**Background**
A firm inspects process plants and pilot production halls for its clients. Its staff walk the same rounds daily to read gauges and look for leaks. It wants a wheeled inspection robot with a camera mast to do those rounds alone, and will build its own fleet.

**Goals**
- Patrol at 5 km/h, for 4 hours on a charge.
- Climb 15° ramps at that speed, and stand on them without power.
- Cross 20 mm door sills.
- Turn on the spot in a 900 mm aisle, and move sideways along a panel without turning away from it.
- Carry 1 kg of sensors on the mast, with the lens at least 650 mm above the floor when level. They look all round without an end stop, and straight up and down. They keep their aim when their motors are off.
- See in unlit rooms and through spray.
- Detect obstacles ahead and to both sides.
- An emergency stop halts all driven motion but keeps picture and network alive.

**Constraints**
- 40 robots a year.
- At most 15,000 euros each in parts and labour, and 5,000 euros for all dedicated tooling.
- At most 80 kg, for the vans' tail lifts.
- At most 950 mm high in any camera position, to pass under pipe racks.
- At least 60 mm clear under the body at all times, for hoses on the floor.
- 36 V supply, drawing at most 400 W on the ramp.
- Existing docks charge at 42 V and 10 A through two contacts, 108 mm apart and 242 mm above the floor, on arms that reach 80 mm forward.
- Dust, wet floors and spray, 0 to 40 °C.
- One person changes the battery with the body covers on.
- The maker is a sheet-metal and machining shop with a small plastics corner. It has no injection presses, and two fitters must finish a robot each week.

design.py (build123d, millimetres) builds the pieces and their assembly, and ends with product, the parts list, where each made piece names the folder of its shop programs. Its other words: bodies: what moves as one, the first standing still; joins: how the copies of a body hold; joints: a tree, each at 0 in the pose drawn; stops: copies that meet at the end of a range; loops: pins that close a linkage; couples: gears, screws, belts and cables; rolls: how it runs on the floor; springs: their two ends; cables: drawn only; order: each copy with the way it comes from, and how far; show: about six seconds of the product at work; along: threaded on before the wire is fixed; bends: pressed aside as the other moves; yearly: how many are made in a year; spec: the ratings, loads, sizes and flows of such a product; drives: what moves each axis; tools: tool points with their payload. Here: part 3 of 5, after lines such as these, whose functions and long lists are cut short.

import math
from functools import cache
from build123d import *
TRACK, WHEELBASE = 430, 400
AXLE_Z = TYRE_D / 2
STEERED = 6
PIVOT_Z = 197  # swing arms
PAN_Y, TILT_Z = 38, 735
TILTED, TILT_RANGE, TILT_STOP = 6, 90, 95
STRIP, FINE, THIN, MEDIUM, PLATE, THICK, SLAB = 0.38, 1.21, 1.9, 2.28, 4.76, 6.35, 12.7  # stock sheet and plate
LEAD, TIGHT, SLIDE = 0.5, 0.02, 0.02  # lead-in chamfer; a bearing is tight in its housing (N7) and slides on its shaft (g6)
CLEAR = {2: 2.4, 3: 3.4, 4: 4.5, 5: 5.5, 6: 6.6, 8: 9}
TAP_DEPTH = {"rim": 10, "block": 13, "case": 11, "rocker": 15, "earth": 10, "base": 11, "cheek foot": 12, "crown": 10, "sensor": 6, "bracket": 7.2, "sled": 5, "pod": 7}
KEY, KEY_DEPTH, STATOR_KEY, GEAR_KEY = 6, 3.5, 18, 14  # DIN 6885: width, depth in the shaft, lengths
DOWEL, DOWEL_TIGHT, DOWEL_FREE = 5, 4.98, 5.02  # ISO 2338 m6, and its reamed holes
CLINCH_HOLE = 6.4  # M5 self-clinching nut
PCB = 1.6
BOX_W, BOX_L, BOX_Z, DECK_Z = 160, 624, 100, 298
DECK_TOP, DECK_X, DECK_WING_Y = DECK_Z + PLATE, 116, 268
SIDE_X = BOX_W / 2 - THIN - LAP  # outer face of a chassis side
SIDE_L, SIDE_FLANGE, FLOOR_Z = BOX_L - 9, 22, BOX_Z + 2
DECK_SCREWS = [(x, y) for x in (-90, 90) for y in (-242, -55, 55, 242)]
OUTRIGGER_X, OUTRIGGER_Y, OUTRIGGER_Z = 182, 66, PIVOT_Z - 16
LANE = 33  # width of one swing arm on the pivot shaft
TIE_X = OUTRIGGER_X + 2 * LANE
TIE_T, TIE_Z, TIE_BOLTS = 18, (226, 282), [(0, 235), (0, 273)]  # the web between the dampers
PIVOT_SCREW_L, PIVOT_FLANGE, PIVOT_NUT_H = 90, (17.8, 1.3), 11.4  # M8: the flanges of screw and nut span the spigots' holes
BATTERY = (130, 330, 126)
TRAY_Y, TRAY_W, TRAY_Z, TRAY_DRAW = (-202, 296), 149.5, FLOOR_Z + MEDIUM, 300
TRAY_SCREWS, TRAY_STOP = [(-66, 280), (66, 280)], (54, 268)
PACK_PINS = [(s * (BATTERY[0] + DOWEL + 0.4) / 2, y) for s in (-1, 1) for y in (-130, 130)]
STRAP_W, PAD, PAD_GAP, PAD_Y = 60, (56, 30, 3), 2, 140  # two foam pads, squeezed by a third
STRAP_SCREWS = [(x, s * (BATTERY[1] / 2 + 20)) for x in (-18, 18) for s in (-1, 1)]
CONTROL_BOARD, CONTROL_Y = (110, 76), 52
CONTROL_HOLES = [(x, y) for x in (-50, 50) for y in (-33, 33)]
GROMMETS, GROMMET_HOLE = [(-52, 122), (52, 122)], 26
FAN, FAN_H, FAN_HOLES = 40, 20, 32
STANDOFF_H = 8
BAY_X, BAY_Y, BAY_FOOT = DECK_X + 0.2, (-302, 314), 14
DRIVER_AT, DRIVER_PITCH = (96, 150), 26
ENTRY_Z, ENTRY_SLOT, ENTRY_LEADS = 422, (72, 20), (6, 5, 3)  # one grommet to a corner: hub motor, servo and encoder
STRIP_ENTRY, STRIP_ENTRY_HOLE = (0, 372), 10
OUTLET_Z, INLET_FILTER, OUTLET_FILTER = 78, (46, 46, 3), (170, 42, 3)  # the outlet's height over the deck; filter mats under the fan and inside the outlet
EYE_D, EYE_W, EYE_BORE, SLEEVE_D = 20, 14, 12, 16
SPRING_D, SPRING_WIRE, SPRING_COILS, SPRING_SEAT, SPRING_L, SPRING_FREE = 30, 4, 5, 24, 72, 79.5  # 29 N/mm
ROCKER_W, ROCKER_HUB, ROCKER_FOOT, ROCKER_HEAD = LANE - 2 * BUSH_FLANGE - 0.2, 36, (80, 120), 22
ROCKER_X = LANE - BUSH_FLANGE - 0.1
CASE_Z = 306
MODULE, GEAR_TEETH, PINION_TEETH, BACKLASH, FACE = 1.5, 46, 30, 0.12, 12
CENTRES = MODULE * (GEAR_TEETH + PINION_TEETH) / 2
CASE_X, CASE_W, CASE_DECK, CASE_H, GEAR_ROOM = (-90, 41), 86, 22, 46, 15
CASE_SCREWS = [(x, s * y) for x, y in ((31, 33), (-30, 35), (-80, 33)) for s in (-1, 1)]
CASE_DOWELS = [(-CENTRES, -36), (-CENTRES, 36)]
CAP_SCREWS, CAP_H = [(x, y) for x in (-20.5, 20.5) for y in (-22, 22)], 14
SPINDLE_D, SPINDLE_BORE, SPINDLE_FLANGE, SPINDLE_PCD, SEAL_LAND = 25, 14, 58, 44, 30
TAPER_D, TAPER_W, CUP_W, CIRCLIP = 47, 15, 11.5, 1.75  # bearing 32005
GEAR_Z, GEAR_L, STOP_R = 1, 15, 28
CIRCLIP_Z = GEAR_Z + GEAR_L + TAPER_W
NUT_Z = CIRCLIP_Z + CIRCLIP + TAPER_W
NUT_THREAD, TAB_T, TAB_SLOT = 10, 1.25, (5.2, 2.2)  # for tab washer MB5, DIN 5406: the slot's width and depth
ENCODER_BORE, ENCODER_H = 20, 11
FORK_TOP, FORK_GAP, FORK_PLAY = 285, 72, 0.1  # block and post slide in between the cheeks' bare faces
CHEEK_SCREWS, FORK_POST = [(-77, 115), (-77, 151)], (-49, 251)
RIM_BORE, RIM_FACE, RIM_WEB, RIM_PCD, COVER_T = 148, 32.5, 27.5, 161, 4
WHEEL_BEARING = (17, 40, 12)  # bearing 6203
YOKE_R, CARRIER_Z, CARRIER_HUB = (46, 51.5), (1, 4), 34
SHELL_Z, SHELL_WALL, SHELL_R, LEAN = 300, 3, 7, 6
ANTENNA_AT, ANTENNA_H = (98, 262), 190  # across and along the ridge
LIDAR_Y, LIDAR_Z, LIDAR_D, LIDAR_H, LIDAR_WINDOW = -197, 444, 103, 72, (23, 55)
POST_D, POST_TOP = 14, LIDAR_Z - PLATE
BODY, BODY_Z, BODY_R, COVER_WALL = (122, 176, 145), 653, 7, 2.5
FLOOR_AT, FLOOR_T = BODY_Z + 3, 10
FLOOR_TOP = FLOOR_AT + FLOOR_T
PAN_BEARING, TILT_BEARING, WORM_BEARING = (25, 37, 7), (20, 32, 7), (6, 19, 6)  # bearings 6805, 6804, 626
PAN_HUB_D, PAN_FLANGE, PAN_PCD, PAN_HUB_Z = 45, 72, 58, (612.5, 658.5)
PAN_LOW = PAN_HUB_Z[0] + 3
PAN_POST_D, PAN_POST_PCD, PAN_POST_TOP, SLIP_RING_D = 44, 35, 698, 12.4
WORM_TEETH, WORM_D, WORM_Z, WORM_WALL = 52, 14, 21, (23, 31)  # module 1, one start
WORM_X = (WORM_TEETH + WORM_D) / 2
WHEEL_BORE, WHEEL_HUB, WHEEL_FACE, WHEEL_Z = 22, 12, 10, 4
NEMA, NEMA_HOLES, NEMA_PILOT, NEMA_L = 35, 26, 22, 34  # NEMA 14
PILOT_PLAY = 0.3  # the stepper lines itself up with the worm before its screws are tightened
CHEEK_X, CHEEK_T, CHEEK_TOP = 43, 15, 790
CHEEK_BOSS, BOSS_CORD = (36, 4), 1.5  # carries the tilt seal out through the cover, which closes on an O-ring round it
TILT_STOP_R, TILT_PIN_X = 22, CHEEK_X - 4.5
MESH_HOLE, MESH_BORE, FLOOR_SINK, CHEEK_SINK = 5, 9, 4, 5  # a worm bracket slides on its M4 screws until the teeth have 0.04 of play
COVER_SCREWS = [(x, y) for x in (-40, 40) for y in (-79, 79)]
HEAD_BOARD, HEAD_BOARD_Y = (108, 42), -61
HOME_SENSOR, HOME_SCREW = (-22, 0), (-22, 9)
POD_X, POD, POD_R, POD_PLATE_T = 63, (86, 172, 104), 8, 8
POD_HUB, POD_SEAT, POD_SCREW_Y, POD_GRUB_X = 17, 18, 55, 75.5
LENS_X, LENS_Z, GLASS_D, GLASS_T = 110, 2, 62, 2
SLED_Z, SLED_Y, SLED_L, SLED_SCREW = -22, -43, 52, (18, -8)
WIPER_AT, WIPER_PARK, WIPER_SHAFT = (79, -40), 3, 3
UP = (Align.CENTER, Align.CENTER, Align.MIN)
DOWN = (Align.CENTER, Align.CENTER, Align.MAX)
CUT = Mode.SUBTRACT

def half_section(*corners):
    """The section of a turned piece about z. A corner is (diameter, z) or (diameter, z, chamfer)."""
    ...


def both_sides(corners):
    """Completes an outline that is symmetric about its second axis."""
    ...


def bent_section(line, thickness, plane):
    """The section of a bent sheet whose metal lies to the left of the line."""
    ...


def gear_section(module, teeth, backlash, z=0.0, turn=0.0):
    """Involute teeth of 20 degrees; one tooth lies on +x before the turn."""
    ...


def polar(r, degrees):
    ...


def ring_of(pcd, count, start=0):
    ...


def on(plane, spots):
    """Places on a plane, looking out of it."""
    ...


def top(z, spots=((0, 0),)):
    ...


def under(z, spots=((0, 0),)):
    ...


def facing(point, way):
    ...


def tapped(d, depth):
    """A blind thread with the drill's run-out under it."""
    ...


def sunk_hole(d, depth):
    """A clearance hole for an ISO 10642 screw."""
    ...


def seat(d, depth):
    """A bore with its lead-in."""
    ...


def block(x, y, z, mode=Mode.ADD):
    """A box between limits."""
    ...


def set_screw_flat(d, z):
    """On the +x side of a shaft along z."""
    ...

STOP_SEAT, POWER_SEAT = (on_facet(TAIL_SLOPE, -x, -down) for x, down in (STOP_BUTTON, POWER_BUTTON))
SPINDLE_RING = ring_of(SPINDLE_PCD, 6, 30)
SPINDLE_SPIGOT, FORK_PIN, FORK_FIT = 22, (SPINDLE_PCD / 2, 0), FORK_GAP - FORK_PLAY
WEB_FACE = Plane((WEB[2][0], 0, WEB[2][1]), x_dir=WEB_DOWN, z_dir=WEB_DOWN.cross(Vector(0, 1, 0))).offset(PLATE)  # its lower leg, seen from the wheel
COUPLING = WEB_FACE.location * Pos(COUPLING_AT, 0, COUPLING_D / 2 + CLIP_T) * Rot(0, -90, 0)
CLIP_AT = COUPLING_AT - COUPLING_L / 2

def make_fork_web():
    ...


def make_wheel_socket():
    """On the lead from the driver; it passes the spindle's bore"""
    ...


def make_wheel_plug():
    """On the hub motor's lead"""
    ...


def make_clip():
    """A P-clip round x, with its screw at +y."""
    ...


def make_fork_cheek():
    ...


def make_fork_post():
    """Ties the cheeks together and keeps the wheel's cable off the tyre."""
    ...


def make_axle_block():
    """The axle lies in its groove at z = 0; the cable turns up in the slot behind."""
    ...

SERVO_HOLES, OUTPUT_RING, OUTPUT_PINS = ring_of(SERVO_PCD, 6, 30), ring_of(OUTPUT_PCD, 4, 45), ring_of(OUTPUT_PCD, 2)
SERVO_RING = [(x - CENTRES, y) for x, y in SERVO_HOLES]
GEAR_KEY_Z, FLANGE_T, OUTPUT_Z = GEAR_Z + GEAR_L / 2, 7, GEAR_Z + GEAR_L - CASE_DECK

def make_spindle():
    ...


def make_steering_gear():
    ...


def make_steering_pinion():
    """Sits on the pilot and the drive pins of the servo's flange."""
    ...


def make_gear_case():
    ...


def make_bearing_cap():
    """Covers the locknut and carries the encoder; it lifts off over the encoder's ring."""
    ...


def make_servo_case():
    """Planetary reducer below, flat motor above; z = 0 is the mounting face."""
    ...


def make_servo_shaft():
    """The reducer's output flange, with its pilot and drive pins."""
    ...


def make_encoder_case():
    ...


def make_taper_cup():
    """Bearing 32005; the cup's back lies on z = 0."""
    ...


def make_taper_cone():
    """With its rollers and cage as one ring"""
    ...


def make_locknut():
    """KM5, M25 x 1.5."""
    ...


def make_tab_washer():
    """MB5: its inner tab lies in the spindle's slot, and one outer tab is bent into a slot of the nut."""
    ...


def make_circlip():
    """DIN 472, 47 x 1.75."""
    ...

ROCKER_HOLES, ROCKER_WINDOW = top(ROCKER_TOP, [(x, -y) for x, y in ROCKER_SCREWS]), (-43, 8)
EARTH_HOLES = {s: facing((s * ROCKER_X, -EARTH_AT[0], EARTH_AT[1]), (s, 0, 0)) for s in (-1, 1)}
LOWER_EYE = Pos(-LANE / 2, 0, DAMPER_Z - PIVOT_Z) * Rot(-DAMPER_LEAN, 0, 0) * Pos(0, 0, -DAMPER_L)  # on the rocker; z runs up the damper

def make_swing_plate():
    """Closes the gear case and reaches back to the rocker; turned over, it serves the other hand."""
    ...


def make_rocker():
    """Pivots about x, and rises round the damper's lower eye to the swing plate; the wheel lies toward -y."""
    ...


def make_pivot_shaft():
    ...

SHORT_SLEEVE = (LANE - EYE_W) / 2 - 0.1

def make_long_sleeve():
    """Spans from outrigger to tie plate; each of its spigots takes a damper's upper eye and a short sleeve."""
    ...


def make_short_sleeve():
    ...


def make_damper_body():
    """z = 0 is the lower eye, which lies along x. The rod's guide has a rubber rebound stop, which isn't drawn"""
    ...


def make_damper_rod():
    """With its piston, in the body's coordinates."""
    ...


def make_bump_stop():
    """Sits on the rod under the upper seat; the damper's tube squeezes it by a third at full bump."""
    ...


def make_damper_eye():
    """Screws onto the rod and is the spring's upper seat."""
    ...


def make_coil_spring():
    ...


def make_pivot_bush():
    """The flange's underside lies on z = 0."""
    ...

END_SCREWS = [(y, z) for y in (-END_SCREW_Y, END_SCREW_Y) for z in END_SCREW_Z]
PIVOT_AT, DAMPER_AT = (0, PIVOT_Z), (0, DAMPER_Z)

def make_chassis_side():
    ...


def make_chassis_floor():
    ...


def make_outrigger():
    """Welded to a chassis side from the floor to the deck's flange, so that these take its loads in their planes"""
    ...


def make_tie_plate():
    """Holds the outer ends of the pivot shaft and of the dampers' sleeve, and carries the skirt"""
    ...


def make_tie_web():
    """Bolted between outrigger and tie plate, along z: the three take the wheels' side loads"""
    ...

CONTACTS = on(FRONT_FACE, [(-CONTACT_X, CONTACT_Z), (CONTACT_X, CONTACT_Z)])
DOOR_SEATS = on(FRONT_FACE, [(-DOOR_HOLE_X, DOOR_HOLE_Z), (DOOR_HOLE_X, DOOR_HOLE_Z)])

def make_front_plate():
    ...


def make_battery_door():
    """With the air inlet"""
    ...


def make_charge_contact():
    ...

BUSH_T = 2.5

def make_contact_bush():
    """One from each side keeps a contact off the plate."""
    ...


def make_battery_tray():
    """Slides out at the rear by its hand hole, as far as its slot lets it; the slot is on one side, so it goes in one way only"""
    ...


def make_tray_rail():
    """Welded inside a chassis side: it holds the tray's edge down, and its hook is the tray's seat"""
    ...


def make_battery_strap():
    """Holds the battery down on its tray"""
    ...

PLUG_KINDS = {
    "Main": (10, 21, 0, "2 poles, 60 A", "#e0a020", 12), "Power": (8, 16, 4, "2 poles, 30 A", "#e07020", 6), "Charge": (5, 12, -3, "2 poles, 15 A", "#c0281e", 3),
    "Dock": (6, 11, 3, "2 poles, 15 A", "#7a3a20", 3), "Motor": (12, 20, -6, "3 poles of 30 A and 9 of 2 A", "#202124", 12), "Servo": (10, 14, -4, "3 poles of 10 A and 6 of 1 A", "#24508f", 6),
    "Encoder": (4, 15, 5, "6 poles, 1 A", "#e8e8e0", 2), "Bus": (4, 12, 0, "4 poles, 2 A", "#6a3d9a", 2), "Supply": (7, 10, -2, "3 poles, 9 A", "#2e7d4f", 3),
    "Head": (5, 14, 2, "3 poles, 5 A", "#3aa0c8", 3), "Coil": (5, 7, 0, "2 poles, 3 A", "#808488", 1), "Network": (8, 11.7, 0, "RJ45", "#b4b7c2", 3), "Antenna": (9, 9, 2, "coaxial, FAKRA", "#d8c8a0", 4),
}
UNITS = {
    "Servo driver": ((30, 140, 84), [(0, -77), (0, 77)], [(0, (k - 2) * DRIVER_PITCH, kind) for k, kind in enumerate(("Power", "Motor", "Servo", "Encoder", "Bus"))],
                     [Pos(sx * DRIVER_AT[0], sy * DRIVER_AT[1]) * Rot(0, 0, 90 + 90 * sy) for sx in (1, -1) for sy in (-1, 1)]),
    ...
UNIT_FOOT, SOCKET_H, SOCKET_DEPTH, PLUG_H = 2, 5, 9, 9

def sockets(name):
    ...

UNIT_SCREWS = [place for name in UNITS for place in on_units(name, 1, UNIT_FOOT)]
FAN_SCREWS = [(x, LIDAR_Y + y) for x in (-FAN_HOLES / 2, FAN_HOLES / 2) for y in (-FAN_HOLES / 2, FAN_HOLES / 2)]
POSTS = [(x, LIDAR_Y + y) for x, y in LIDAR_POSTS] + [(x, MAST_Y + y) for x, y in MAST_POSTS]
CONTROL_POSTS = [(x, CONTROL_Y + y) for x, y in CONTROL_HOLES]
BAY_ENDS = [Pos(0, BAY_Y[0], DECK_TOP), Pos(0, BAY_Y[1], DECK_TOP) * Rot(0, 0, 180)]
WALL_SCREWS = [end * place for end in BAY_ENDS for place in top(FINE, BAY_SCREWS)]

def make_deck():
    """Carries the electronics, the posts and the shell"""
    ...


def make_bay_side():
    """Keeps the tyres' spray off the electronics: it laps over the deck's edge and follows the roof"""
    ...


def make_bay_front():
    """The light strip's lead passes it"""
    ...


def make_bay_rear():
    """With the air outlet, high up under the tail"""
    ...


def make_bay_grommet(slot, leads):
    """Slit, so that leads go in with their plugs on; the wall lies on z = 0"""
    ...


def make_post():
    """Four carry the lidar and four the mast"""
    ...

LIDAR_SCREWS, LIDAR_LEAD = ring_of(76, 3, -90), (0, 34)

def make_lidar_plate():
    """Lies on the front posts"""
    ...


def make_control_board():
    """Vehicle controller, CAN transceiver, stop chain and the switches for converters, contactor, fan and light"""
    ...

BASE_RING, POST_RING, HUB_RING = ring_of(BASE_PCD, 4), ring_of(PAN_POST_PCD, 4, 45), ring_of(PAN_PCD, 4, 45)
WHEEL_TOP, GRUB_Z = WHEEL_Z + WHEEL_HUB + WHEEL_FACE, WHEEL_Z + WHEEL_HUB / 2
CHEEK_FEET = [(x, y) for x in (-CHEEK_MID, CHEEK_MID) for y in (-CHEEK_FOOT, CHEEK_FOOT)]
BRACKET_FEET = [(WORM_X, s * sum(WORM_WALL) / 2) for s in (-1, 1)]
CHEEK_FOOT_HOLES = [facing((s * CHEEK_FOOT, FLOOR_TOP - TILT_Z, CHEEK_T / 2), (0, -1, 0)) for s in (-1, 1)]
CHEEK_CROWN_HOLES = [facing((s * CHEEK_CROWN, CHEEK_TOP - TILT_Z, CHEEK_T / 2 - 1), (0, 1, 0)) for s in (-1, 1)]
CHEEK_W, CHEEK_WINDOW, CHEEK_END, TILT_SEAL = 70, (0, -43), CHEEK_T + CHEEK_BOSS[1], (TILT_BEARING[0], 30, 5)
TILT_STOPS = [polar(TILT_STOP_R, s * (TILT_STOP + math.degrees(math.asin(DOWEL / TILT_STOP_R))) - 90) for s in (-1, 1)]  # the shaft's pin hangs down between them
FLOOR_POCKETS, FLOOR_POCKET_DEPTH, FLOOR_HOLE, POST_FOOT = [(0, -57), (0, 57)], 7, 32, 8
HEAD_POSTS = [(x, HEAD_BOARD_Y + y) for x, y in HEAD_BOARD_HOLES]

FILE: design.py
def make_head_floor():
    with BuildPart() as floor:
        with BuildSketch():
            RectangleRounded(BODY[0] - 2 * COVER_WALL - 1, BODY[1] - 2 * COVER_WALL - 1, 5)
            Circle(FLOOR_HOLE / 2, mode=CUT)
        extrude(amount=FLOOR_T)
        with BuildSketch(Plane.XY.offset(FLOOR_T)):
            with Locations(*FLOOR_POCKETS):
                RectangleRounded(84, 30, 6)
        extrude(amount=-FLOOR_POCKET_DEPTH, mode=CUT)
        with Locations(*under(0)):
            seat(PAN_FLANGE, PAN_HUB_Z[1] - FLOOR_AT)
        with Locations(*top(FLOOR_T, HUB_RING), *under(0, CHEEK_FEET)):
            sunk_hole(4, FLOOR_T)
        with Locations(*under(0, BRACKET_FEET)):
            CounterBoreHole(MESH_HOLE / 2, MESH_BORE / 2, FLOOR_SINK, FLOOR_T)
        with Locations(*COVER_SCREWS, *HEAD_POSTS, HOME_SCREW):
            Hole(1.5)
    return floor.part


def make_tilt_cheek():
    """z = 0 is its inner face, y is up, and the tilt axis runs through the origin."""
    low, high = FLOOR_TOP - TILT_Z, CHEEK_TOP - TILT_Z
    with BuildPart() as cheek:
        with BuildSketch() as face:
            Polygon(*both_sides([(19.5, low), (19.5, -14), (CHEEK_W / 2, 14), (CHEEK_W / 2, high)]), align=None)
            fillet(face.vertices().filter_by(lambda v: low < v.Y < high), 10)
            with Locations(CHEEK_WINDOW):
                RectangleRounded(18, 22, 6, mode=CUT)
        extrude(amount=CHEEK_T, dir=(0, 0, 1))
        Cylinder(CHEEK_BOSS[0] / 2, CHEEK_END, align=UP)
        Hole(13.5)
        with Locations(*TILT_STOPS):
            Hole(DOWEL_TIGHT / 2)
        with Locations(*under(0)):
            seat(TILT_BEARING[1] - TIGHT, TILT_BEARING[2])
        with Locations(*top(CHEEK_END)):
            seat(*TILT_SEAL[1:])
        with Locations(*top(CHEEK_T, [(y, x) for x, y in BRACKET_FEET])):
            CounterBoreHole(MESH_HOLE / 2, MESH_BORE / 2, CHEEK_SINK, CHEEK_T)
        with Locations(*under(0, [HOME_SCREW[::-1]])):
            tapped(3, TAP_DEPTH["sensor"])
        with Locations(*CHEEK_FOOT_HOLES):
            tapped(4, TAP_DEPTH["cheek foot"])
        with Locations(*CHEEK_CROWN_HOLES):
            tapped(3, TAP_DEPTH["crown"])
    return cheek.part


NEMA_RING = [(x, y) for x in (-NEMA_HOLES / 2, NEMA_HOLES / 2) for y in (-NEMA_HOLES / 2, NEMA_HOLES / 2)]
KEEPERS, BRACKET_FOOT, WORM_OPENING = [(-13, 0), (13, 0)], 4, 14
MOTOR_WALL = Plane((0, WORM_WALL[1], WORM_Z), x_dir=(1, 0, 0), z_dir=(0, 1, 0))
BEARING_WALL = Plane((0, -WORM_WALL[1], WORM_Z), x_dir=(1, 0, 0), z_dir=(0, -1, 0))


def make_worm_bracket():
    """The worm lies along y, the stepper stands at +y and the wheel at -x."""
    inner, outer = WORM_WALL
    with BuildPart() as bracket:
        block((-NEMA / 2, NEMA / 2), (-outer, outer), (0, WORM_Z + NEMA / 2))
        block((-NEMA, NEMA), (-inner, inner), (BRACKET_FOOT, 50), CUT)
        with BuildSketch():
            with Locations((-23, 0), (19.5, 0)):
                RectangleRounded(20, 2 * inner, 5)
        extrude(amount=BRACKET_FOOT, mode=CUT)
        with Locations(MOTOR_WALL):
            seat(NEMA_PILOT + PILOT_PLAY, outer - inner)
        with Locations(*on(MOTOR_WALL, NEMA_RING), *on(BEARING_WALL, NEMA_RING)):
            Hole(CLEAR[3] / 2, outer - inner)
        with Locations(BEARING_WALL):
            seat(*WORM_BEARING[1:])
            Hole(WORM_OPENING / 2, outer - inner)
        with Locations(*on(BEARING_WALL, KEEPERS)):
            Hole(1.5, outer - inner)
        with Locations(*under(0, [(0, y) for _, y in BRACKET_FEET])):
            tapped(4, TAP_DEPTH["bracket"])
    return bracket.part


def make_bearing_keeper():
    """Clamps the outer ring of the worm's bearing and takes the worm's thrust."""
    with BuildPart() as keeper:
        with BuildSketch():
            RectangleRounded(NEMA, 21, 3)
            Circle(WORM_OPENING / 2, mode=CUT)
            with Locations(*KEEPERS):
                Circle(CLEAR[3] / 2, mode=CUT)
        extrude(amount=THIN)
    return keeper.part


TILT_END, TILT_BORE, TILT_PORT, PORT_D, PORT_FLAT = POD_X + POD_HUB, 12, 12, 11.8, 9
PORT_SPAN, TILT_FLATS = (TILT_PORT - 8, TILT_PORT + 8), [(WHEEL_BORE, GRUB_Z - CHEEK_X), (POD_SEAT, -POD_GRUB_X), (POD_SEAT, POD_GRUB_X)]
TILT_PIN = facing((-WHEEL_BORE / 2, 0, TILT_PIN_X), (-1, 0, 0))


def make_tilt_shaft():
    """Lies along z with its flats toward +x; the pods' cables go in by the port."""
    half = [(WHEEL_BORE - 0.02, CHEEK_X, 0.3), (TILT_BEARING[0] - SLIDE, CHEEK_X), (TILT_BEARING[0] - SLIDE, POD_X, LEAD), (POD_SEAT - 0.02, POD_X), (POD_SEAT - 0.02, TILT_END, LEAD), (TILT_BORE, TILT_END, LEAD)]
    with BuildPart() as shaft:
        revolve(half_section(*half, *[(c[0], -c[1], *c[2:]) for c in reversed(half)]), Axis.Z)
        for d, z in TILT_FLATS:
            set_screw_flat(d, z)
        block((-10, 10), (-12, -PORT_FLAT), PORT_SPAN, CUT)
        with Locations(facing((0, -PORT_FLAT, TILT_PORT), (0, -1, 0))):
            Hole(PORT_D / 2, PORT_FLAT)
        with Locations(TILT_PIN):
            Hole(DOWEL_TIGHT / 2, WHEEL_BORE / 2)
    return shaft.part


POD_PLATE, POD_PLATE_SKIN, POD_HUB_D = [size - 2 * COVER_WALL - 0.4 for size in POD[1:]], 2.5, 32
POD_POCKETS = [((x, y), size) for x in (-50, 50) for y, size in ((19, 36), (-27, 22))]
SLED_HOLES = top(POD_PLATE_T, [(s * (SLED_Y + t * SLED_SCREW[0]), SLED_SCREW[1]) for s in (-1, 1) for t in (-1, 1)])
POD_EDGE_HOLES = [facing((x, s * POD_PLATE[1] / 2, POD_PLATE_T / 2), (0, s, 0)) for x in (-POD_SCREW_Y, POD_SCREW_Y) for s in (-1, 1)]
POD_GRUB = facing((0, POD_HUB_D / 2, POD_GRUB_X - POD_X), (0, 1, 0))


def make_pod_plate():
    """The pod's inner wall; y is up and z points into the pod."""
    with BuildPart() as plate:
        with BuildSketch():
            RectangleRounded(*POD_PLATE, POD_R - COVER_WALL)
        extrude(amount=POD_PLATE_T)
        with BuildSketch(Plane.XY.offset(POD_PLATE_T)):
            for middle, size in POD_POCKETS:
                with Locations(middle):
                    RectangleRounded(54, size, 6)
        extrude(amount=POD_PLATE_SKIN - POD_PLATE_T, mode=CUT)
        Cylinder(POD_HUB_D / 2, POD_HUB, align=UP)
        with Locations(*under(0)):
            seat(POD_SEAT, POD_HUB)
        with Locations(*SLED_HOLES):
            tapped(3, TAP_DEPTH["sled"])
        with Locations(*POD_EDGE_HOLES):
            tapped(3, TAP_DEPTH["pod"])
        with Locations(POD_GRUB):
            Hole(2, 12)
    return plate.part


MODULE_SCREWS = [(x, y) for x in (-14, 14) for y in (-16, 16)]
SLED_X = POD_X + POD_PLATE_T


def make_sled():
    """Carries camera or lamp."""
    with BuildPart() as sled:
        extrude(bent_section([(LENS_X + 22, SLED_Z), (SLED_X + THIN, SLED_Z), (SLED_X + THIN, 0)], THIN, Plane.XZ), SLED_L / 2, both=True)
        with Locations(*top(SLED_Z, [(LENS_X + x, y) for x, y in MODULE_SCREWS]), *on(Plane.YZ.offset(SLED_X + THIN), [(s * SLED_SCREW[0], SLED_SCREW[1]) for s in (-1, 1)])):
            Hole(CLEAR[3] / 2, THIN)
    return sled.part


# ================================================================ Bought units
def make_worm():
    """Module 1, one start, right-handed, along z; bored for the stepper at +z."""
    pitch, turns, tip, root = math.pi, 7, WORM_D / 2 + 1, WORM_D / 2 - 1.25
    end, wall = turns * pitch / 2, WORM_WALL[1]
    with BuildSketch(Plane.XY.offset(-end)) as section:
        with BuildLine():
            ThreePointArc(polar(tip, -46), (tip, 0), polar(tip, 46))
            ThreePointArc(polar(root, 140), (-root, 0), polar(root, -140))
            for s in (-1, 1):
                Spline(*[polar(tip + (root - tip) * k / 6, s * (46 + 94 * k / 6)) for k in range(7)])
        make_face()
    with BuildPart() as worm:
        add(Solid.extrude_linear_with_rotation(section.face(), (0, 0, -end), (0, 0, turns * pitch), turns * 360))
        revolve(half_section((0, -end), (9, -end), (9, WORM_BEARING[2] - wall), (6, WORM_BEARING[2] - wall), (6, 0.3 - wall), (5, 0.3 - wall), (5, -wall - 6, LEAD), (0, -wall - 6)), Axis.Z)
        revolve(half_section((0, end), (11, end), (11, end + 1), (13, end + 1), (13, 26, LEAD), (5.02, 26), (5.02, end + 1), (0, end + 1)), Axis.Z)
        with Locations(facing((6.5, 0, 17), (1, 0, 0))):
            Hole(1.5, 5)
    return worm.part


def make_worm_wheel():
    """A gap between teeth and the set screw lie on +x, the home magnet on +y."""
    twist = math.degrees(WHEEL_FACE / WORM_D / (WORM_TEETH / 2))
    teeth = gear_section(1, WORM_TEETH, 0, WHEEL_HUB, 180 / WORM_TEETH - twist / 2)
    with BuildPart() as wheel:
        add(Solid.extrude_linear_with_rotation(teeth.face(), (0, 0, WHEEL_HUB), (0, 0, WHEEL_FACE), twist))
        Cylinder(17, WHEEL_HUB, align=UP)
        Hole(WHEEL_BORE / 2)
        with Locations(facing((17, 0, WHEEL_HUB / 2), (1, 0, 0))):
            Hole(2, 8)
        with Locations(*under(WHEEL_HUB, [(0, 21)])):
            Hole(2.03, 2)
    return wheel.part


def make_stepper_case():
    """NEMA 14; the body lies above z = 0 and the shaft points down."""
    with BuildPart() as case:
        Box(NEMA, NEMA, NEMA_L, align=UP)
        chamfer(case.edges().filter_by(Axis.Z), 3)
        Cylinder(NEMA_PILOT / 2, 2, align=DOWN)
        with Locations(*under(0, NEMA_RING)):
            Hole(1.5, 5)
        with Locations(*under(-2)):
            Hole(3.05, 20)
    return case.part


def make_d_shaft(d, length, flat, inside):
    """A motor's shaft, pointing down, with its flat toward +x."""
    with BuildPart() as shaft:
        revolve(half_section((0, -length), (d, -length, 0.3), (d, 0), (d + 1, 0), (d + 1, inside), (0, inside)), Axis.Z)
        block((flat, d), (-d, d), (-length, -length / 4), CUT)
    return shaft.part


def make_wiper_motor():
    with BuildPart() as case:
        Box(10, 12, 36, align=UP)
        fillet(case.edges().filter_by(Axis.Z), 1.5)
        with Locations(*under(0)):
            Hole(2.05, 8)
    return case.part


def make_home_sensor():
    with BuildPart() as sensor:
        Box(8, 8, 14, align=UP)
        block((-4, 4), (0, 13), (0, 2))
        with Locations((0, HOME_SCREW[1])):
            Hole(1.6)
    return sensor.part


def make_slip_ring_case():
    with BuildPart() as ring:
        revolve(half_section((0, -22), (SLIP_RING_D, -22, LEAD), (SLIP_RING_D, 0), (18, 0), (18, 1.5), (7.1, 1.5), (7.1, -3), (9.1, -3), (9.1, -12), (0, -12)), Axis.Z)
    return ring.part


def make_slip_ring_rotor():
    with BuildPart() as rotor:
        revolve(half_section((0, -11.95), (9, -11.95), (9, -3.05), (7, -3.05), (7, 4), (0, 4)), Axis.Z)
    return rotor.part


def pod_module(lenses):
    """Camera or lamp: stands on z = 0 and looks toward -y."""
    middle, nose = LENS_Z - SLED_Z, POD[1] / 2 + SLED_Y - 5
    with BuildPart() as module:
        block((-23, 23), (-SLED_L / 2 - 1, SLED_L / 2), (0, 2 * middle))
        chamfer(module.edges().filter_by(Axis.Y), 4)
        front = Plane.XZ.offset(nose)
        with Locations(*on(front, [(0, middle)])):
            Cylinder(GLASS_D / 2 - 2, nose - SLED_L / 2 - 1, align=DOWN)
        for x, y, r in lenses:
            with Locations(*on(front, [(x, middle + y)])):
                Cone(0.6 * r, r, 6, align=DOWN, mode=CUT)
            with Locations(*on(front.offset(-6 - 0.4 * r), [(x, middle + y)])):
                Sphere(0.66 * r)
        with Locations(*under(0, MODULE_SCREWS)):
            Hole(1.5, 6)
    return module.part


def make_camera():
    return pod_module([(0, 0, 22)])


def make_lamp():
    return pod_module([(x, y, 8) for x, y in [(0, 0), *ring_of(36, 6, 30)]])


def make_lidar_base():
    with BuildPart() as base:
        revolve(half_section((0, 0), (LIDAR_D, 0, 1), (LIDAR_D, LIDAR_WINDOW[0]), (0, LIDAR_WINDOW[0])), Axis.Z)
        with Locations(*under(0, LIDAR_SCREWS)):
            Hole(2, 8)
        with Locations(LIDAR_LEAD):
            Cylinder(6, 10, align=DOWN)
    return base.part


def make_lidar_cap():
    with BuildPart() as cap:
        revolve(half_section((0, LIDAR_WINDOW[1]), (LIDAR_D, LIDAR_WINDOW[1]), (LIDAR_D, LIDAR_H, 2), (0, LIDAR_H)), Axis.Z)
    return cap.part


def make_antenna():
    with BuildPart() as antenna:
        revolve(half_section((0, -12), (12, -12, LEAD), (12, 0), (18, 0), (18, 4, 1), (13, 4), (13, 18), (15, 20), (15, 115), (9, 165), (8, ANTENNA_H, 2), (0, ANTENNA_H)), Axis.Z)
    return antenna.part


def make_panel_part(head_d, head_h, depth):
    """Stop button, power button or socket for a 22 mm hole; z = 0 is the panel's face."""
    with BuildPart() as part:
        revolve(half_section((0, -depth), (20, -depth, 1), (20, -14), (22, -14), (22, 0), (27, 0), (27, 2.5), (19, 2.5), (19, head_h / 2 + 1.5), (head_d, head_h / 2 + 1.5),
                             (head_d, head_h + 2, head_h / 5), (0, head_h + 2)), Axis.Z)
    return part.part


def make_breaker():
    """Goes in from behind the panel."""
    with BuildPart() as breaker:
        block((-16, 16), (-19, 19), (-44, -THIN))
        revolve(half_section((0, -THIN), (22, -THIN), (22, 7, LEAD), (15, 7), (15, 14, 1), (0, 14)), Axis.Z)
    return breaker.part


def socket_at(place, kind):
    """A shrouded socket with a keyway, its mouth at the place."""
    w, length, key = PLUG_KINDS[kind][:3]
    with Locations(place):
        Box(w + 4, length + 4, SOCKET_H, align=DOWN)
        Box(w, length, SOCKET_DEPTH, align=DOWN, mode=CUT)
    with Locations(place * Pos(w / 2 + 0.5, key)):
        Box(1.2, 2.2, SOCKET_DEPTH, align=DOWN, mode=CUT)


def make_unit(name):
    (w, length, h), screws, mouths, _ = UNITS[name]
    with BuildPart() as unit:
        Box(w, length, h, align=UP)
        fillet(unit.edges().filter_by(Axis.Z), 3)
        with BuildSketch():
            RectangleRounded(max(w, 2 * screws[-1][0] + 10), max(length, 2 * screws[-1][1] + 10), 3)
            with Locations(*screws):
                Circle(CLEAR[4] / 2, mode=CUT)
        extrude(amount=UNIT_FOOT)
        if name == "Computer":  # cooling fins
            with Locations((0, 0, h)):
                with GridLocations(8, 1, 10, 1):
                    Box(5, length, 20, mode=CUT)
        for x, y, kind in mouths:
            socket_at(Pos(x, y, h + SOCKET_H), kind)
    return unit.part


def make_plug(kind):
    w, length, key = PLUG_KINDS[kind][:3]
    with BuildPart() as plug:
        Box(w, length, SOCKET_DEPTH - 0.5, align=DOWN)
        block((0, w / 2 + 1), (key - 1, key + 1), (0.5 - SOCKET_DEPTH, 0))
        Box(w + 2, length + 2, PLUG_H, align=UP)
    return plug.part


BATTERY_SOCKETS = {kind: facing((x, BATTERY[1] / 2 + SOCKET_H, 70), (0, 1, 0)) for x, kind in ((-50, "Charge"), (46, "Main"))}


def make_battery():
    with BuildPart() as battery:
        Box(*BATTERY, align=UP)
        fillet(battery.edges(), 5)
        for kind, place in BATTERY_SOCKETS.items():
            socket_at(place, kind)
    return battery.part


def make_battery_pad():
    with BuildPart() as pad:
        Box(*PAD, align=UP)
    return pad.part


def make_fan():
    with BuildPart() as fan:
        with BuildSketch():
            RectangleRounded(FAN, FAN, 3)
            Circle(FAN / 2 - 1.5, mode=CUT)
            with GridLocations(FAN_HOLES, FAN_HOLES, 2, 2):
                Circle(1.6, mode=CUT)
        extrude(amount=FAN_H)
        Cylinder(9, FAN_H - 2, align=UP)
        with PolarLocations(0, 2):
            Box(FAN - 1, 2, 2, align=UP)
        with Locations(*[Rot(0, 0, 360 * k / 7) * Pos(13, 0, 11) * Rot(40, 0, 0) for k in range(7)]):
            Box(9.5, 0.8, 11)
    return fan.part


def make_filter(size):
    """Keeps dust and spray out of the bay; it sticks by its border, and peels off to be changed"""
    with BuildPart() as mat:
        Box(*size, align=UP)
    return mat.part


def make_grommet():
    with BuildPart() as grommet:
        revolve(half_section((21, -2), (31, -2, 1), (31, 0), (GROMMET_HOLE, 0), (GROMMET_HOLE, PLATE), (31, PLATE), (31, PLATE + 2, 1), (21, PLATE + 2)), Axis.Z)
    return grommet.part


def make_port_bush():
    with BuildPart() as bush:
        revolve(half_section((10.2, -2.8, 0.3), (PORT_D, -2.8), (PORT_D, 0), (14, 0), (14, 1.5), (10.2, 1.5, 0.7)), Axis.Z)
    return bush.part


# ================================================================ Standard parts
def make_ring(bore, outer, length):
    with BuildPart() as ring:
        Cylinder(outer / 2, length, align=UP)
        if bore:
            Hole(bore / 2)
    return ring.part


def make_inner_ring(bore, outer, width):
    return make_ring(bore, bore + 0.32 * (outer - bore), width)


def make_outer_ring(bore, outer, width):
    split_d = bore + 0.32 * (outer - bore) + 0.4
    with BuildPart() as ring:
        revolve(half_section((split_d, 0), (outer, 0, 0.3), (outer, width, 0.3), (split_d, width)), Axis.Z)
    return ring.part


def make_seal(bore, outer, width):
    """A rotary shaft seal, open toward +z; as sold, its jacket is oversize and its lip undersize."""
    bore, outer = bore - 0.4, outer + 0.2
    with BuildPart() as seal:
        revolve(half_section((bore + 2, 0), (outer, 0, 0.4), (outer, width), (outer - 2.5, width), (outer - 2.5, 1.5), (bore + 3.5, 1.5), (bore + 3.5, width - 1), (bore + 1, width - 1),
                             (bore, width - 2), (bore, width - 2.5)), Axis.Z)
    return seal.part


@cache
def make_screw(kind, d, length):
    """ISO4762 socket head, ISO7380 button head, ISO10642 countersunk or ISO4026 set screw."""
    socket_head, button_head = {2: 3.8, 3: 5.5, 4: 7, 5: 8.5, 6: 10, 8: 13}[d], {2: 3.5, 3: 5.7, 4: 7.6, 5: 9.5, 6: 10.5, 8: 14}[d]
    head, key = {"ISO4762": ([(d, 0), (socket_head, 0), (socket_head, d, 0.1 * d), (0, d)], 0.8 * d),
                 "ISO7380": ([(d, 0), (button_head, 0), (button_head, 0.08 * d), (0.9 * button_head, 0.22 * d), (0.42 * button_head, 0.55 * d), (0, 0.55 * d)], 0.62 * d),
                 "ISO10642": ([(d, -0.62 * d), (2.24 * d, 0), (0, 0)], 0.62 * d),
                 "ISO4026": ([(d, 0), (0, 0)], 0.5 * d)}[kind]
    with BuildPart() as screw:
        revolve(half_section((0, -length), (d, -length, min(0.12 * d, 0.6)), *head), Axis.Z)
        with BuildSketch(Plane.XY.offset(head[-1][1])):
            RegularPolygon(key / 2, 6, major_radius=False)
        extrude(amount=-0.38 * d, mode=CUT)
    return screw.part


def make_o_ring(bore, cord):
    with BuildPart() as ring:
        Torus((bore + cord) / 2, cord / 2)
    return ring.part


def make_nut(d, flats, height, collar=0):
    with BuildPart() as nut:
        with BuildSketch():
            RegularPolygon(flats / 2, 6, major_radius=False)
        extrude(amount=height)
        if collar:
            Cylinder(0.47 * flats, height + collar, align=UP)
        Hole(d / 2)
    return nut.part


def make_pivot_screw():
    with BuildPart() as screw:
        add(make_screw("ISO7380", 8, PIVOT_SCREW_L))
        Cylinder(PIVOT_FLANGE[0] / 2, PIVOT_FLANGE[1], align=UP)
    return screw.part


def make_pivot_nut():
    with BuildPart() as nut:
        add(make_nut(8, 13, 9, PIVOT_NUT_H - 9))
        add(make_ring(8, *PIVOT_FLANGE))
    return nut.part


def make_clinch_nut():
    with BuildPart() as nut:
        revolve(half_section((5, -0.9), (CLINCH_HOLE, -0.9), (CLINCH_HOLE, 0), (8.7, 0), (8.7, 2), (5, 2)), Axis.Z)
    return nut.part


def make_insert():
    with BuildPart() as insert:
        revolve(half_section((5, -8), (6, -8), (6, 0), (5, 0)), Axis.Z)
    return insert.part


def make_standoff():
    with BuildPart() as standoff:
        with BuildSketch():
            RegularPolygon(2.75, 6, major_radius=False)
        extrude(amount=STANDOFF_H)
        Cylinder(1.5, 6, align=DOWN)
        with Locations((0, 0, STANDOFF_H)):
            Hole(1.5, 6)
    return standoff.part


def make_dowel(d, length):
    with BuildPart() as pin:
        revolve(half_section((0, 0), (d, 0, LEAD), (d, length, LEAD), (0, length)), Axis.Z)
    return pin.part


def make_key(length):
    """DIN 6885 A, 6 x 6; lies along y and stands on z = 0."""
    with BuildPart() as key:
        with BuildSketch():
            SlotOverall(length, KEY, rotation=90)
        extrude(amount=KEY)
    return key.part

# ================================================================ Frames of the links
HOME, FLIP, ABOUT = Location(), Rot(180, 0, 0), Rot(0, 0, 180)
SIGNS = [(sx, sy) for sx in (1, -1) for sy in (-1, 1)]  # front left, rear left, front right, rear right
CORNERS = ["front left", "rear left", "front right", "rear right"]
SIDES = [HOME, ABOUT]
STEERS = [STEERED * sy for _, sy in SIGNS]
KNUCKLES = [Pos(sx * TRACK / 2, sy * WHEELBASE / 2) * Rot(0, 0, 90 - 90 * sx) for sx, sy in SIGNS]
CASES = [frame * Pos(0, 0, CASE_Z) for frame in KNUCKLES]
FORKS = [frame * Rot(0, 0, steer) for frame, steer in zip(KNUCKLES, STEERS)]
SPINDLES = [frame * Pos(0, 0, CASE_Z) for frame in FORKS]
PINIONS = [frame * Pos(-CENTRES, 0) * Rot(0, 0, 180 / PINION_TEETH - steer * GEAR_TEETH / PINION_TEETH) for frame, steer in zip(CASES, STEERS)]
SERVOS = [Pos(sx * (TRACK / 2 - CENTRES), sy * WHEELBASE / 2, CASE_Z + CASE_DECK) * Rot(0, 0, 90 + 90 * sy) for sx, sy in SIGNS]
WHEELS = [frame * Pos(0, 0, AXLE_Z) * Rot(0, 90, 0) for frame in FORKS]
PLATES = [frame * Pos(0, 0, -SLAB / 2) * (FLIP if sx == sy else HOME) for frame, (sx, sy) in zip(CASES, SIGNS)]
ROCKERS = [Pos(sx * TRACK / 2, 0, PIVOT_Z) * Rot(0, 0, 90 + 90 * sy) for sx, sy in SIGNS]
DAMPERS = [frame * LOWER_EYE for frame in ROCKERS]
SLEEVES = [side * Plane.YZ.offset(OUTRIGGER_X).location * Pos(*DAMPER_AT) for side in SIDES]
BRAKES = [frame * Pos(0, 0, CARRIER_Z[1]) for frame in WHEELS]
HEAD = Pos(0, PAN_Y)
TILT = HEAD * Pos(0, 0, TILT_Z) * Rot(TILTED, 0, 0)
ALONG_X = Plane((0, 0, 0), x_dir=(0, 0, 1), z_dir=(-1, 0, 0)).location
CHEEKS = [HEAD * Pos(0, 0, TILT_Z) * side * Plane.YZ.offset(CHEEK_X).location for side in SIDES]
STAGES = [HEAD * Pos(0, 0, FLOOR_TOP), HEAD * Pos(CHEEK_X, 0, TILT_Z) * ALONG_X]  # pan, tilt
WORM_WHEELS = [frame * Pos(0, 0, WHEEL_Z) * Rot(0, 0, turn) for frame, turn in zip(STAGES, (90, -TILTED))]
BRACKETS = [frame * Pos(WORM_X, 0) for frame in STAGES]
WORMS = [frame * Pos(0, 0, WORM_Z) * Rot(-90, 0, 0) * Rot(0, 0, turn) for frame, turn in zip(BRACKETS, (0, TILTED * WORM_TEETH))]
POD_PLATES = [TILT * side * Plane.YZ.offset(POD_X).location for side in SIDES]
SLEDS = [TILT * Pos(0, SLED_Y) * side for side in SIDES]
POD_FRONT = TILT * Plane.XZ.offset(POD[1] / 2).location
WIPER = POD_FRONT * Pos(*WIPER_AT) * Rot(0, 0, WIPER_PARK)
PACK = Pos(0, 0, TRAY_Z + PLATE)
BREAKER_SEAT, CHARGE_SEAT = (ABOUT * place for place in DOOR_SEATS)
SOCKETS = [(place, mouth[2], f"{name}-{n // len(mouths) + 1}") for name, (_, _, mouths, places) in UNITS.items() for n, (place, mouth) in enumerate(zip(sockets(name), mouths * len(places)))]
SOCKETS += [(PACK * place, kind, "Battery-1") for kind, place in BATTERY_SOCKETS.items()]
ENTRIES = [Plane((sx * (BAY_X + FINE / 2) + sy * FINE / 2, sy * DRIVER_AT[1], ENTRY_Z), x_dir=(0, -sy, 0), z_dir=(-sy, 0, 0)).location for sx, sy in SIGNS]
TILT_SHAFT = TILT * ALONG_X
CONTROL = Pos(0, CONTROL_Y, DECK_TOP + STANDOFF_H)
HEAD_PCB = HEAD * Pos(0, HEAD_BOARD_Y, FLOOR_TOP + STANDOFF_H)

SCREWS = {  # standard, thread, length
    "End screw": ("ISO7380", 5, 8), "Deck screw": ("ISO7380", 5, 10), "Tray screw": ("ISO7380", 4, 8), "Strap screw": ("ISO7380", 4, 6), "Unit screw": ("ISO7380", 4, 6),
    "Chin screw": ("ISO4762", 5, 16), "Fan screw": ("ISO4762", 3, 25), "Board screw": ("ISO7380", 3, 6), "Post screw": ("ISO7380", 5, 16), "Lidar plate screw": ("ISO10642", 5, 16),
    "Lidar screw": ("ISO4762", 4, 10), "Mast screw": ("ISO7380", 5, 35), "Head plate screw": ("ISO10642", 5, 12), "Shell screw": ("ISO7380", 5, 12), "Wall screw": ("ISO7380", 4, 6),
    "Skirt screw": ("ISO7380", 4, 16), "Damper bolt": ("ISO4762", 6, 90), "Rocker screw": ("ISO4762", 8, 25), "Case screw": ("ISO4762", 6, 35),
    "Servo screw": ("ISO10642", 3, 12), "Pinion screw": ("ISO10642", 4, 20), "Encoder screw": ("ISO4762", 3, 25), "Spindle screw": ("ISO4762", 6, 12), "Cheek screw": ("ISO7380", 6, 14),
    "Clamp bolt": ("ISO4762", 8, 45), "Clip screw": ("ISO7380", 4, 6), "Brake screw": ("ISO4762", 4, 10), "Tray stop": ("ISO7380", 5, 8), "Earth screw": ("ISO7380", 5, 8),
    "Cover screw": ("ISO7380", 4, 12), "Hall screw": ("ISO7380", 3, 6), "Foot bolt": ("ISO7380", 6, 20), "Base screw": ("ISO10642", 4, 16), "Tie bolt": ("ISO7380", 8, 90),
    "Hatch screw": ("ISO7380", 5, 8), "Strip screw": ("ISO7380", 3, 10),
    "Pan post screw": ("ISO10642", 4, 14), "Pan hub screw": ("ISO10642", 4, 12), "Cheek foot screw": ("ISO10642", 4, 20), "Pan bracket screw": ("ISO4762", 4, 12),
    "Tilt bracket screw": ("ISO4762", 4, 16), "Stepper screw": ("ISO4762", 3, 12), "Keeper screw": ("ISO7380", 3, 8), "Worm set screw": ("ISO4026", 3, 4), "Wheel set screw": ("ISO4026", 4, 6),
    "Pod set screw": ("ISO4026", 4, 8), "Sensor screw": ("ISO7380", 3, 6), "Sled screw": ("ISO7380", 3, 6), "Module screw": ("ISO7380", 3, 6), "Pod screw": ("ISO10642", 3, 8),
    "Body screw": ("ISO10642", 3, 8), "Crown screw": ("ISO10642", 3, 16), "Head board screw": ("ISO7380", 3, 6),
    "Wiper set screw": ("ISO4026", 3, 5), "Arm screw": ("ISO7380", 3, 6), "Blade screw": ("ISO4762", 2, 3),
}


def each(frames, piece, places=(HOME,)):
    """A copy at every place in every frame."""
    return [frame * place * piece for frame in frames for place in places]


def screws(name, frames, places):
    return each(frames, make_screw(*SCREWS[name]), places)


def plugs(kind):
    return each([place for place, fits, _ in SOCKETS if fits == kind], make_plug(kind))


def up(z):
    return [Pos(0, 0, z)]


if __name__ == "__main__":
    FRAME, outboard = [HOME], Plane.YZ
    wheel_bearings, taper_seats = up(RIM_WEB) + up(-RIM_WEB - WHEEL_BEARING[2]), under(CIRCLIP_Z) + up(CIRCLIP_Z + CIRCLIP)
    pan_bearings = up(PAN_LOW) + up(PAN_HUB_Z[1] - PAN_BEARING[2])
    inboard = Plane.YZ.offset(OUTRIGGER_X - PLATE)
    bush_seats = [facing((-ROCKER_X, 0, 0), (-1, 0, 0)), facing((ROCKER_W - ROCKER_X, 0, 0), (1, 0, 0))]
    cheek_faces = [Plane.XZ.offset(FORK_GAP / 2).location, Plane.XZ.offset(-FORK_GAP / 2 - PLATE).location]
    panel_nuts = [place * Pos(0, 0, -wall) * FLIP for place, wall in ((STOP_SEAT, SHELL_WALL), (POWER_SEAT, SHELL_WALL), (CHARGE_SEAT, THIN))] + [BREAKER_SEAT]
    lock_nut, large_nut = make_nut(6, 10, 5.2, 1.8), make_nut(8, 13, 6.8, 2.4)
    pod_screws = [(POD_X + POD_PLATE_T / 2, y) for y in (-POD_SCREW_Y, POD_SCREW_Y)]
    assembly = Compound(children=[
        # chassis
        Pos(0, 0, FLOOR_Z) * make_chassis_floor(),  # Chassis floor-1
        *each(SIDES, make_chassis_side()),  # Chassis side
        *each(SIDES, make_outrigger()),  # Outrigger
        *each(FRAME, make_tray_rail(), [outboard.offset(x).location for x in (SIDE_X - MEDIUM - PLATE, MEDIUM - SIDE_X)]),  # Tray rail
        *each(under(FLOOR_Z, [TRAY_STOP]), make_clinch_nut()),  # Floor nut
        *screws("Tray stop", FRAME, under(FLOOR_Z - 2, [TRAY_STOP])),  # Tray stop
        *each(SIDES, make_clinch_nut(), [facing((SIDE_X - MEDIUM, y, z), (-1, 0, 0)) for y, z in END_SCREWS]),  # Clinch nut
        *each(SIDES, make_clinch_nut(), under(DECK_Z - MEDIUM, DECK_SCREWS[4:])),  # Deck nut
        HOME * make_front_plate(),  # Front plate-1
        ABOUT * make_battery_door(),  # Battery door-1
        *screws("End screw", SIDES, [facing((s * BOX_W / 2, y, z), (s, 0, 0)) for s in (-1, 1) for y, z in END_SCREWS[:2]]),  # End screw
        *each(CONTACTS, make_contact_bush(), [HOME, *under(-THIN)]),  # Contact bush
        *each(CONTACTS, make_charge_contact(), up(BUSH_T)),  # Charge contact
        *each(CONTACTS, lock_nut, under(-THIN - BUSH_T)),  # Contact nut
        BREAKER_SEAT * make_breaker(),  # Breaker-1
        CHARGE_SEAT * make_panel_part(24, 7, 26),  # Charging socket-1
        Pos(0, 0, TRAY_Z) * make_battery_tray(),  # Battery tray-1
        *each(top(TRAY_Z + 0.2, PACK_PINS), make_dowel(DOWEL, 20)),  # Pack pin
        PACK * make_battery(),  # Battery-1
        *each([PACK], make_battery_pad(), top(BATTERY[2], [(0, -PAD_Y), (0, PAD_Y)])),  # Battery pad
        PACK * make_battery_strap(),  # Battery strap-1
        *screws("Strap screw", [PACK], top(THIN, STRAP_SCREWS)),  # Strap screw
        *screws("Tray screw", FRAME, under(FLOOR_Z, TRAY_SCREWS)),  # Tray screw
        # deck and electronics
        Pos(0, 0, DECK_Z) * make_deck(),  # Deck-1
        *screws("Deck screw", FRAME, top(DECK_TOP, DECK_SCREWS)),  # Deck screw
        *each(top(DECK_Z, GROMMETS), make_grommet()),  # Grommet
        *each(up(DECK_TOP), make_unit("Servo driver"), UNITS["Servo driver"][3]),  # Servo driver
        *each(up(DECK_TOP), make_unit("Computer"), UNITS["Computer"][3]),  # Computer
        *each(up(DECK_TOP), make_unit("Router"), UNITS["Router"][3]),  # Router
        *each(up(DECK_TOP), make_unit("Converter 12 V"), UNITS["Converter 12 V"][3]),  # Converter 12 V
        *each(up(DECK_TOP), make_unit("Converter 24 V"), UNITS["Converter 24 V"][3]),  # Converter 24 V
        *each(up(DECK_TOP), make_unit("Fuse block"), UNITS["Fuse block"][3]),  # Fuse block
        *each(up(DECK_TOP), make_unit("Contactor"), UNITS["Contactor"][3]),  # Contactor
        *each(up(DECK_TOP), make_unit("Charge diode"), UNITS["Charge diode"][3]),  # Charge diode
        *screws("Unit screw", FRAME, UNIT_SCREWS),  # Unit screw
        *plugs("Main"),  # Main plug
        *plugs("Power"),  # Power plug
        *plugs("Charge"),  # Charge plug
        *plugs("Dock"),  # Dock plug
        *plugs("Motor"),  # Motor plug
        *plugs("Servo"),  # Servo plug
        *plugs("Encoder"),  # Encoder plug
        *plugs("Bus"),  # Bus plug
        *plugs("Supply"),  # Supply plug
        *plugs("Head"),  # Head plug
        *plugs("Coil"),  # Coil plug
        *plugs("Network"),  # Network plug
        *plugs("Antenna"),  # Antenna plug
        *each([Pos(x, 0) for x in (0, -2 * BAY_X - FINE)], make_bay_side()),  # Bay side
        BAY_ENDS[0] * make_bay_front(),  # Bay front-1
        BAY_ENDS[1] * make_bay_rear(),  # Bay rear-1
        *screws("Wall screw", FRAME, WALL_SCREWS),  # Wall screw
        *each(ENTRIES, make_bay_grommet(ENTRY_SLOT, ENTRY_LEADS)),  # Bay grommet
        *each(on(Plane.XZ.offset(-BAY_Y[0] - FINE), [STRIP_ENTRY]), make_bay_grommet((STRIP_ENTRY_HOLE, STRIP_ENTRY_HOLE), [3])),  # Strip grommet
        Pos(0, LIDAR_Y, DECK_TOP) * make_fan(),  # Fan-1
        *screws("Fan screw", FRAME, top(DECK_TOP + FAN_H, FAN_SCREWS)),  # Fan screw
        Pos(0, LIDAR_Y, DECK_Z) * FLIP * make_filter(INLET_FILTER),  # Inlet filter-1
        Pos(0, BAY_Y[1] - FINE, DECK_TOP + OUTLET_Z) * Rot(90, 0, 0) * make_filter(OUTLET_FILTER),  # Outlet filter-1
        *each(top(DECK_TOP, CONTROL_POSTS), make_standoff()),  # Standoff
        CONTROL * make_control_board(),  # Control board-1
        *screws("Board screw", [CONTROL], top(PCB, CONTROL_HOLES)),  # Board screw
        *each(top(DECK_TOP, POSTS), make_post()),  # Post
        *screws("Post screw", FRAME, under(DECK_Z, POSTS)),  # Post screw
        Pos(0, LIDAR_Y, POST_TOP) * make_lidar_plate(),  # Lidar plate-1
        *screws("Lidar plate screw", FRAME, top(LIDAR_Z, POSTS[:4])),  # Lidar plate screw
        Pos(0, LIDAR_Y, LIDAR_Z) * make_lidar_base(),  # Lidar base-1
        Pos(0, LIDAR_Y, LIDAR_Z + LIDAR_WINDOW[0]) * make_ring(0, LIDAR_D - 2, LIDAR_WINDOW[1] - LIDAR_WINDOW[0]),  # Lidar window-1
        Pos(0, LIDAR_Y, LIDAR_Z) * make_lidar_cap(),  # Lidar cap-1
        *screws("Lidar screw", [Pos(0, LIDAR_Y)], under(POST_TOP, LIDAR_SCREWS)),  # Lidar screw
        # suspension
        *each(SIDES, make_pivot_shaft(), on(outboard.offset(OUTRIGGER_X), [PIVOT_AT])),  # Pivot shaft
        *each(SIDES, make_tie_plate(), [outboard.offset(TIE_X).location]),  # Tie plate
        *each(SIDES, make_tie_web(), [outboard.offset(OUTRIGGER_X).location]),  # Tie web
        *screws("Tie bolt", SIDES, on(outboard.offset(TIE_X + PLATE), TIE_BOLTS)),  # Tie bolt
        *each(SIDES, large_nut, [place * FLIP for place in on(inboard, TIE_BOLTS)]),  # Tie nut
        *each(SIDES, make_pivot_screw(), on(outboard.offset(TIE_X + PLATE), [PIVOT_AT])),  # Pivot screw
        *each(SIDES, make_pivot_nut(), [place * FLIP for place in on(inboard, [PIVOT_AT])]),  # Pivot nut
        *each(SLEEVES, make_long_sleeve()),  # Long sleeve
        *each(SLEEVES, make_short_sleeve(), up(0) + up(2 * LANE - SHORT_SLEEVE)),  # Short sleeve
        *screws("Damper bolt", SIDES, on(outboard.offset(TIE_X + PLATE), [DAMPER_AT])),  # Damper bolt
        *each(SIDES, lock_nut, [place * FLIP for place in on(inboard, [DAMPER_AT])]),  # Damper nut
        *each(DAMPERS, make_damper_body()),  # Damper body
        *each(DAMPERS, make_damper_rod()),  # Damper rod
        *each(DAMPERS, make_damper_eye()),  # Damper eye
        *each(DAMPERS, make_bump_stop()),  # Bump stop
        *each(DAMPERS, make_coil_spring(), up(SPRING_SEAT)),  # Coil spring
        *each(ROCKERS, make_rocker()),  # Rocker
        *each(ROCKERS, make_pivot_bush(), bush_seats),  # Pivot bush
        *each(DAMPERS, make_dowel(EYE_BORE, 28), [outboard.offset(-14).location]),  # Damper pin
        *each(PLATES, make_swing_plate()),  # Swing plate
        *screws("Rocker screw", ROCKERS, [place * Pos(0, 0, SLAB) for place in ROCKER_HOLES]),  # Rocker screw
        *screws("Earth screw", FRAME, [frame * EARTH_HOLES[-sx * sy] for frame, (sx, sy) in zip(ROCKERS, SIGNS)]),  # Earth screw
        # steering drives
        *each(CASES, make_gear_case()),  # Gear case
        *each(CASES, make_dowel(DOWEL, 16), top(-8, CASE_DOWELS)),  # Case dowel
        *screws("Case screw", CASES, top(CASE_DECK, CASE_SCREWS)),  # Case screw
        *each(CASES, make_seal(SEAL_LAND, TAPER_D, 7), up(-8.5)),  # Spindle seal
        *each(CASES, make_circlip(), up(CIRCLIP_Z)),  # Circlip
        *each(CASES, make_taper_cup(), taper_seats),  # Taper cup
        *each(SPINDLES, make_taper_cone(), taper_seats),  # Taper cone
        *each(CASES, make_bearing_cap(), up(CASE_H)),  # Bearing cap
        *each(CASES, make_encoder_case(), up(CASE_H + CAP_H)),  # Encoder case
        *each(SPINDLES, make_ring(ENCODER_BORE + 0.04, 30, ENCODER_H - 1), up(CASE_H + CAP_H + 0.5)),  # Encoder ring
        *screws("Encoder screw", CASES, top(CASE_H + CAP_H + 2, CAP_SCREWS)),  # Encoder screw
        *each(SERVOS, make_servo_case()),  # Servo case
        *each(PINIONS, make_servo_shaft(), up(CASE_DECK)),  # Servo shaft
        *screws("Servo screw", CASES, under(GEAR_ROOM, SERVO_RING)),  # Servo screw
        *each(PINIONS, make_steering_pinion(), up(GEAR_Z)),  # Steering pinion
        *screws("Pinion screw", PINIONS, under(GEAR_Z, OUTPUT_RING)),  # Pinion screw
        *each(SPINDLES, make_spindle()),  # Spindle
        *each(SPINDLES, make_key(GEAR_KEY), on(outboard.offset(SPINDLE_D / 2 - KEY_DEPTH), [(0, GEAR_KEY_Z)])),  # Gear key
        *each(SPINDLES, make_steering_gear(), up(GEAR_Z)),  # Steering gear
        *each(SPINDLES, make_dowel(DOWEL, 16), top(GEAR_Z + 1.5, [(STOP_R, 0)])),  # Stop pin
        *each(SPINDLES, make_tab_washer(), up(NUT_Z)),  # Tab washer
        *each(SPINDLES, make_locknut(), up(NUT_Z + TAB_T)),  # Locknut
        # forks
        *each(FORKS, make_fork_web()),  # Fork web
        *each(FORKS, make_fork_cheek(), cheek_faces),  # Fork cheek
        *each(FORKS, make_fork_post(), on(Plane.XZ.offset(-FORK_FIT / 2), [FORK_POST])),  # Fork post
        *each(FORKS, make_axle_block(), up(AXLE_Z)),  # Axle block
        *screws("Cheek screw", FORKS, [facing((x, s * (FORK_GAP / 2 + PLATE), z), (0, s, 0)) for s in (-1, 1) for x, z in (*CHEEK_SCREWS, FORK_POST)]),  # Cheek screw
        *screws("Spindle screw", FORKS, under(FORK_TOP - PLATE, SPINDLE_RING)),  # Spindle screw
        *each(FORKS, make_dowel(DOWEL, 10), top(FORK_TOP - 4, [FORK_PIN])),  # Fork pin
        *each(FORKS, make_wheel_socket(), [COUPLING]),  # Wheel socket
        *each(FORKS, make_wheel_plug(), [COUPLING]),  # Wheel plug
        *each(FORKS, make_clip(), on(WEB_FACE, [(CLIP_AT, 0)])),  # Clip
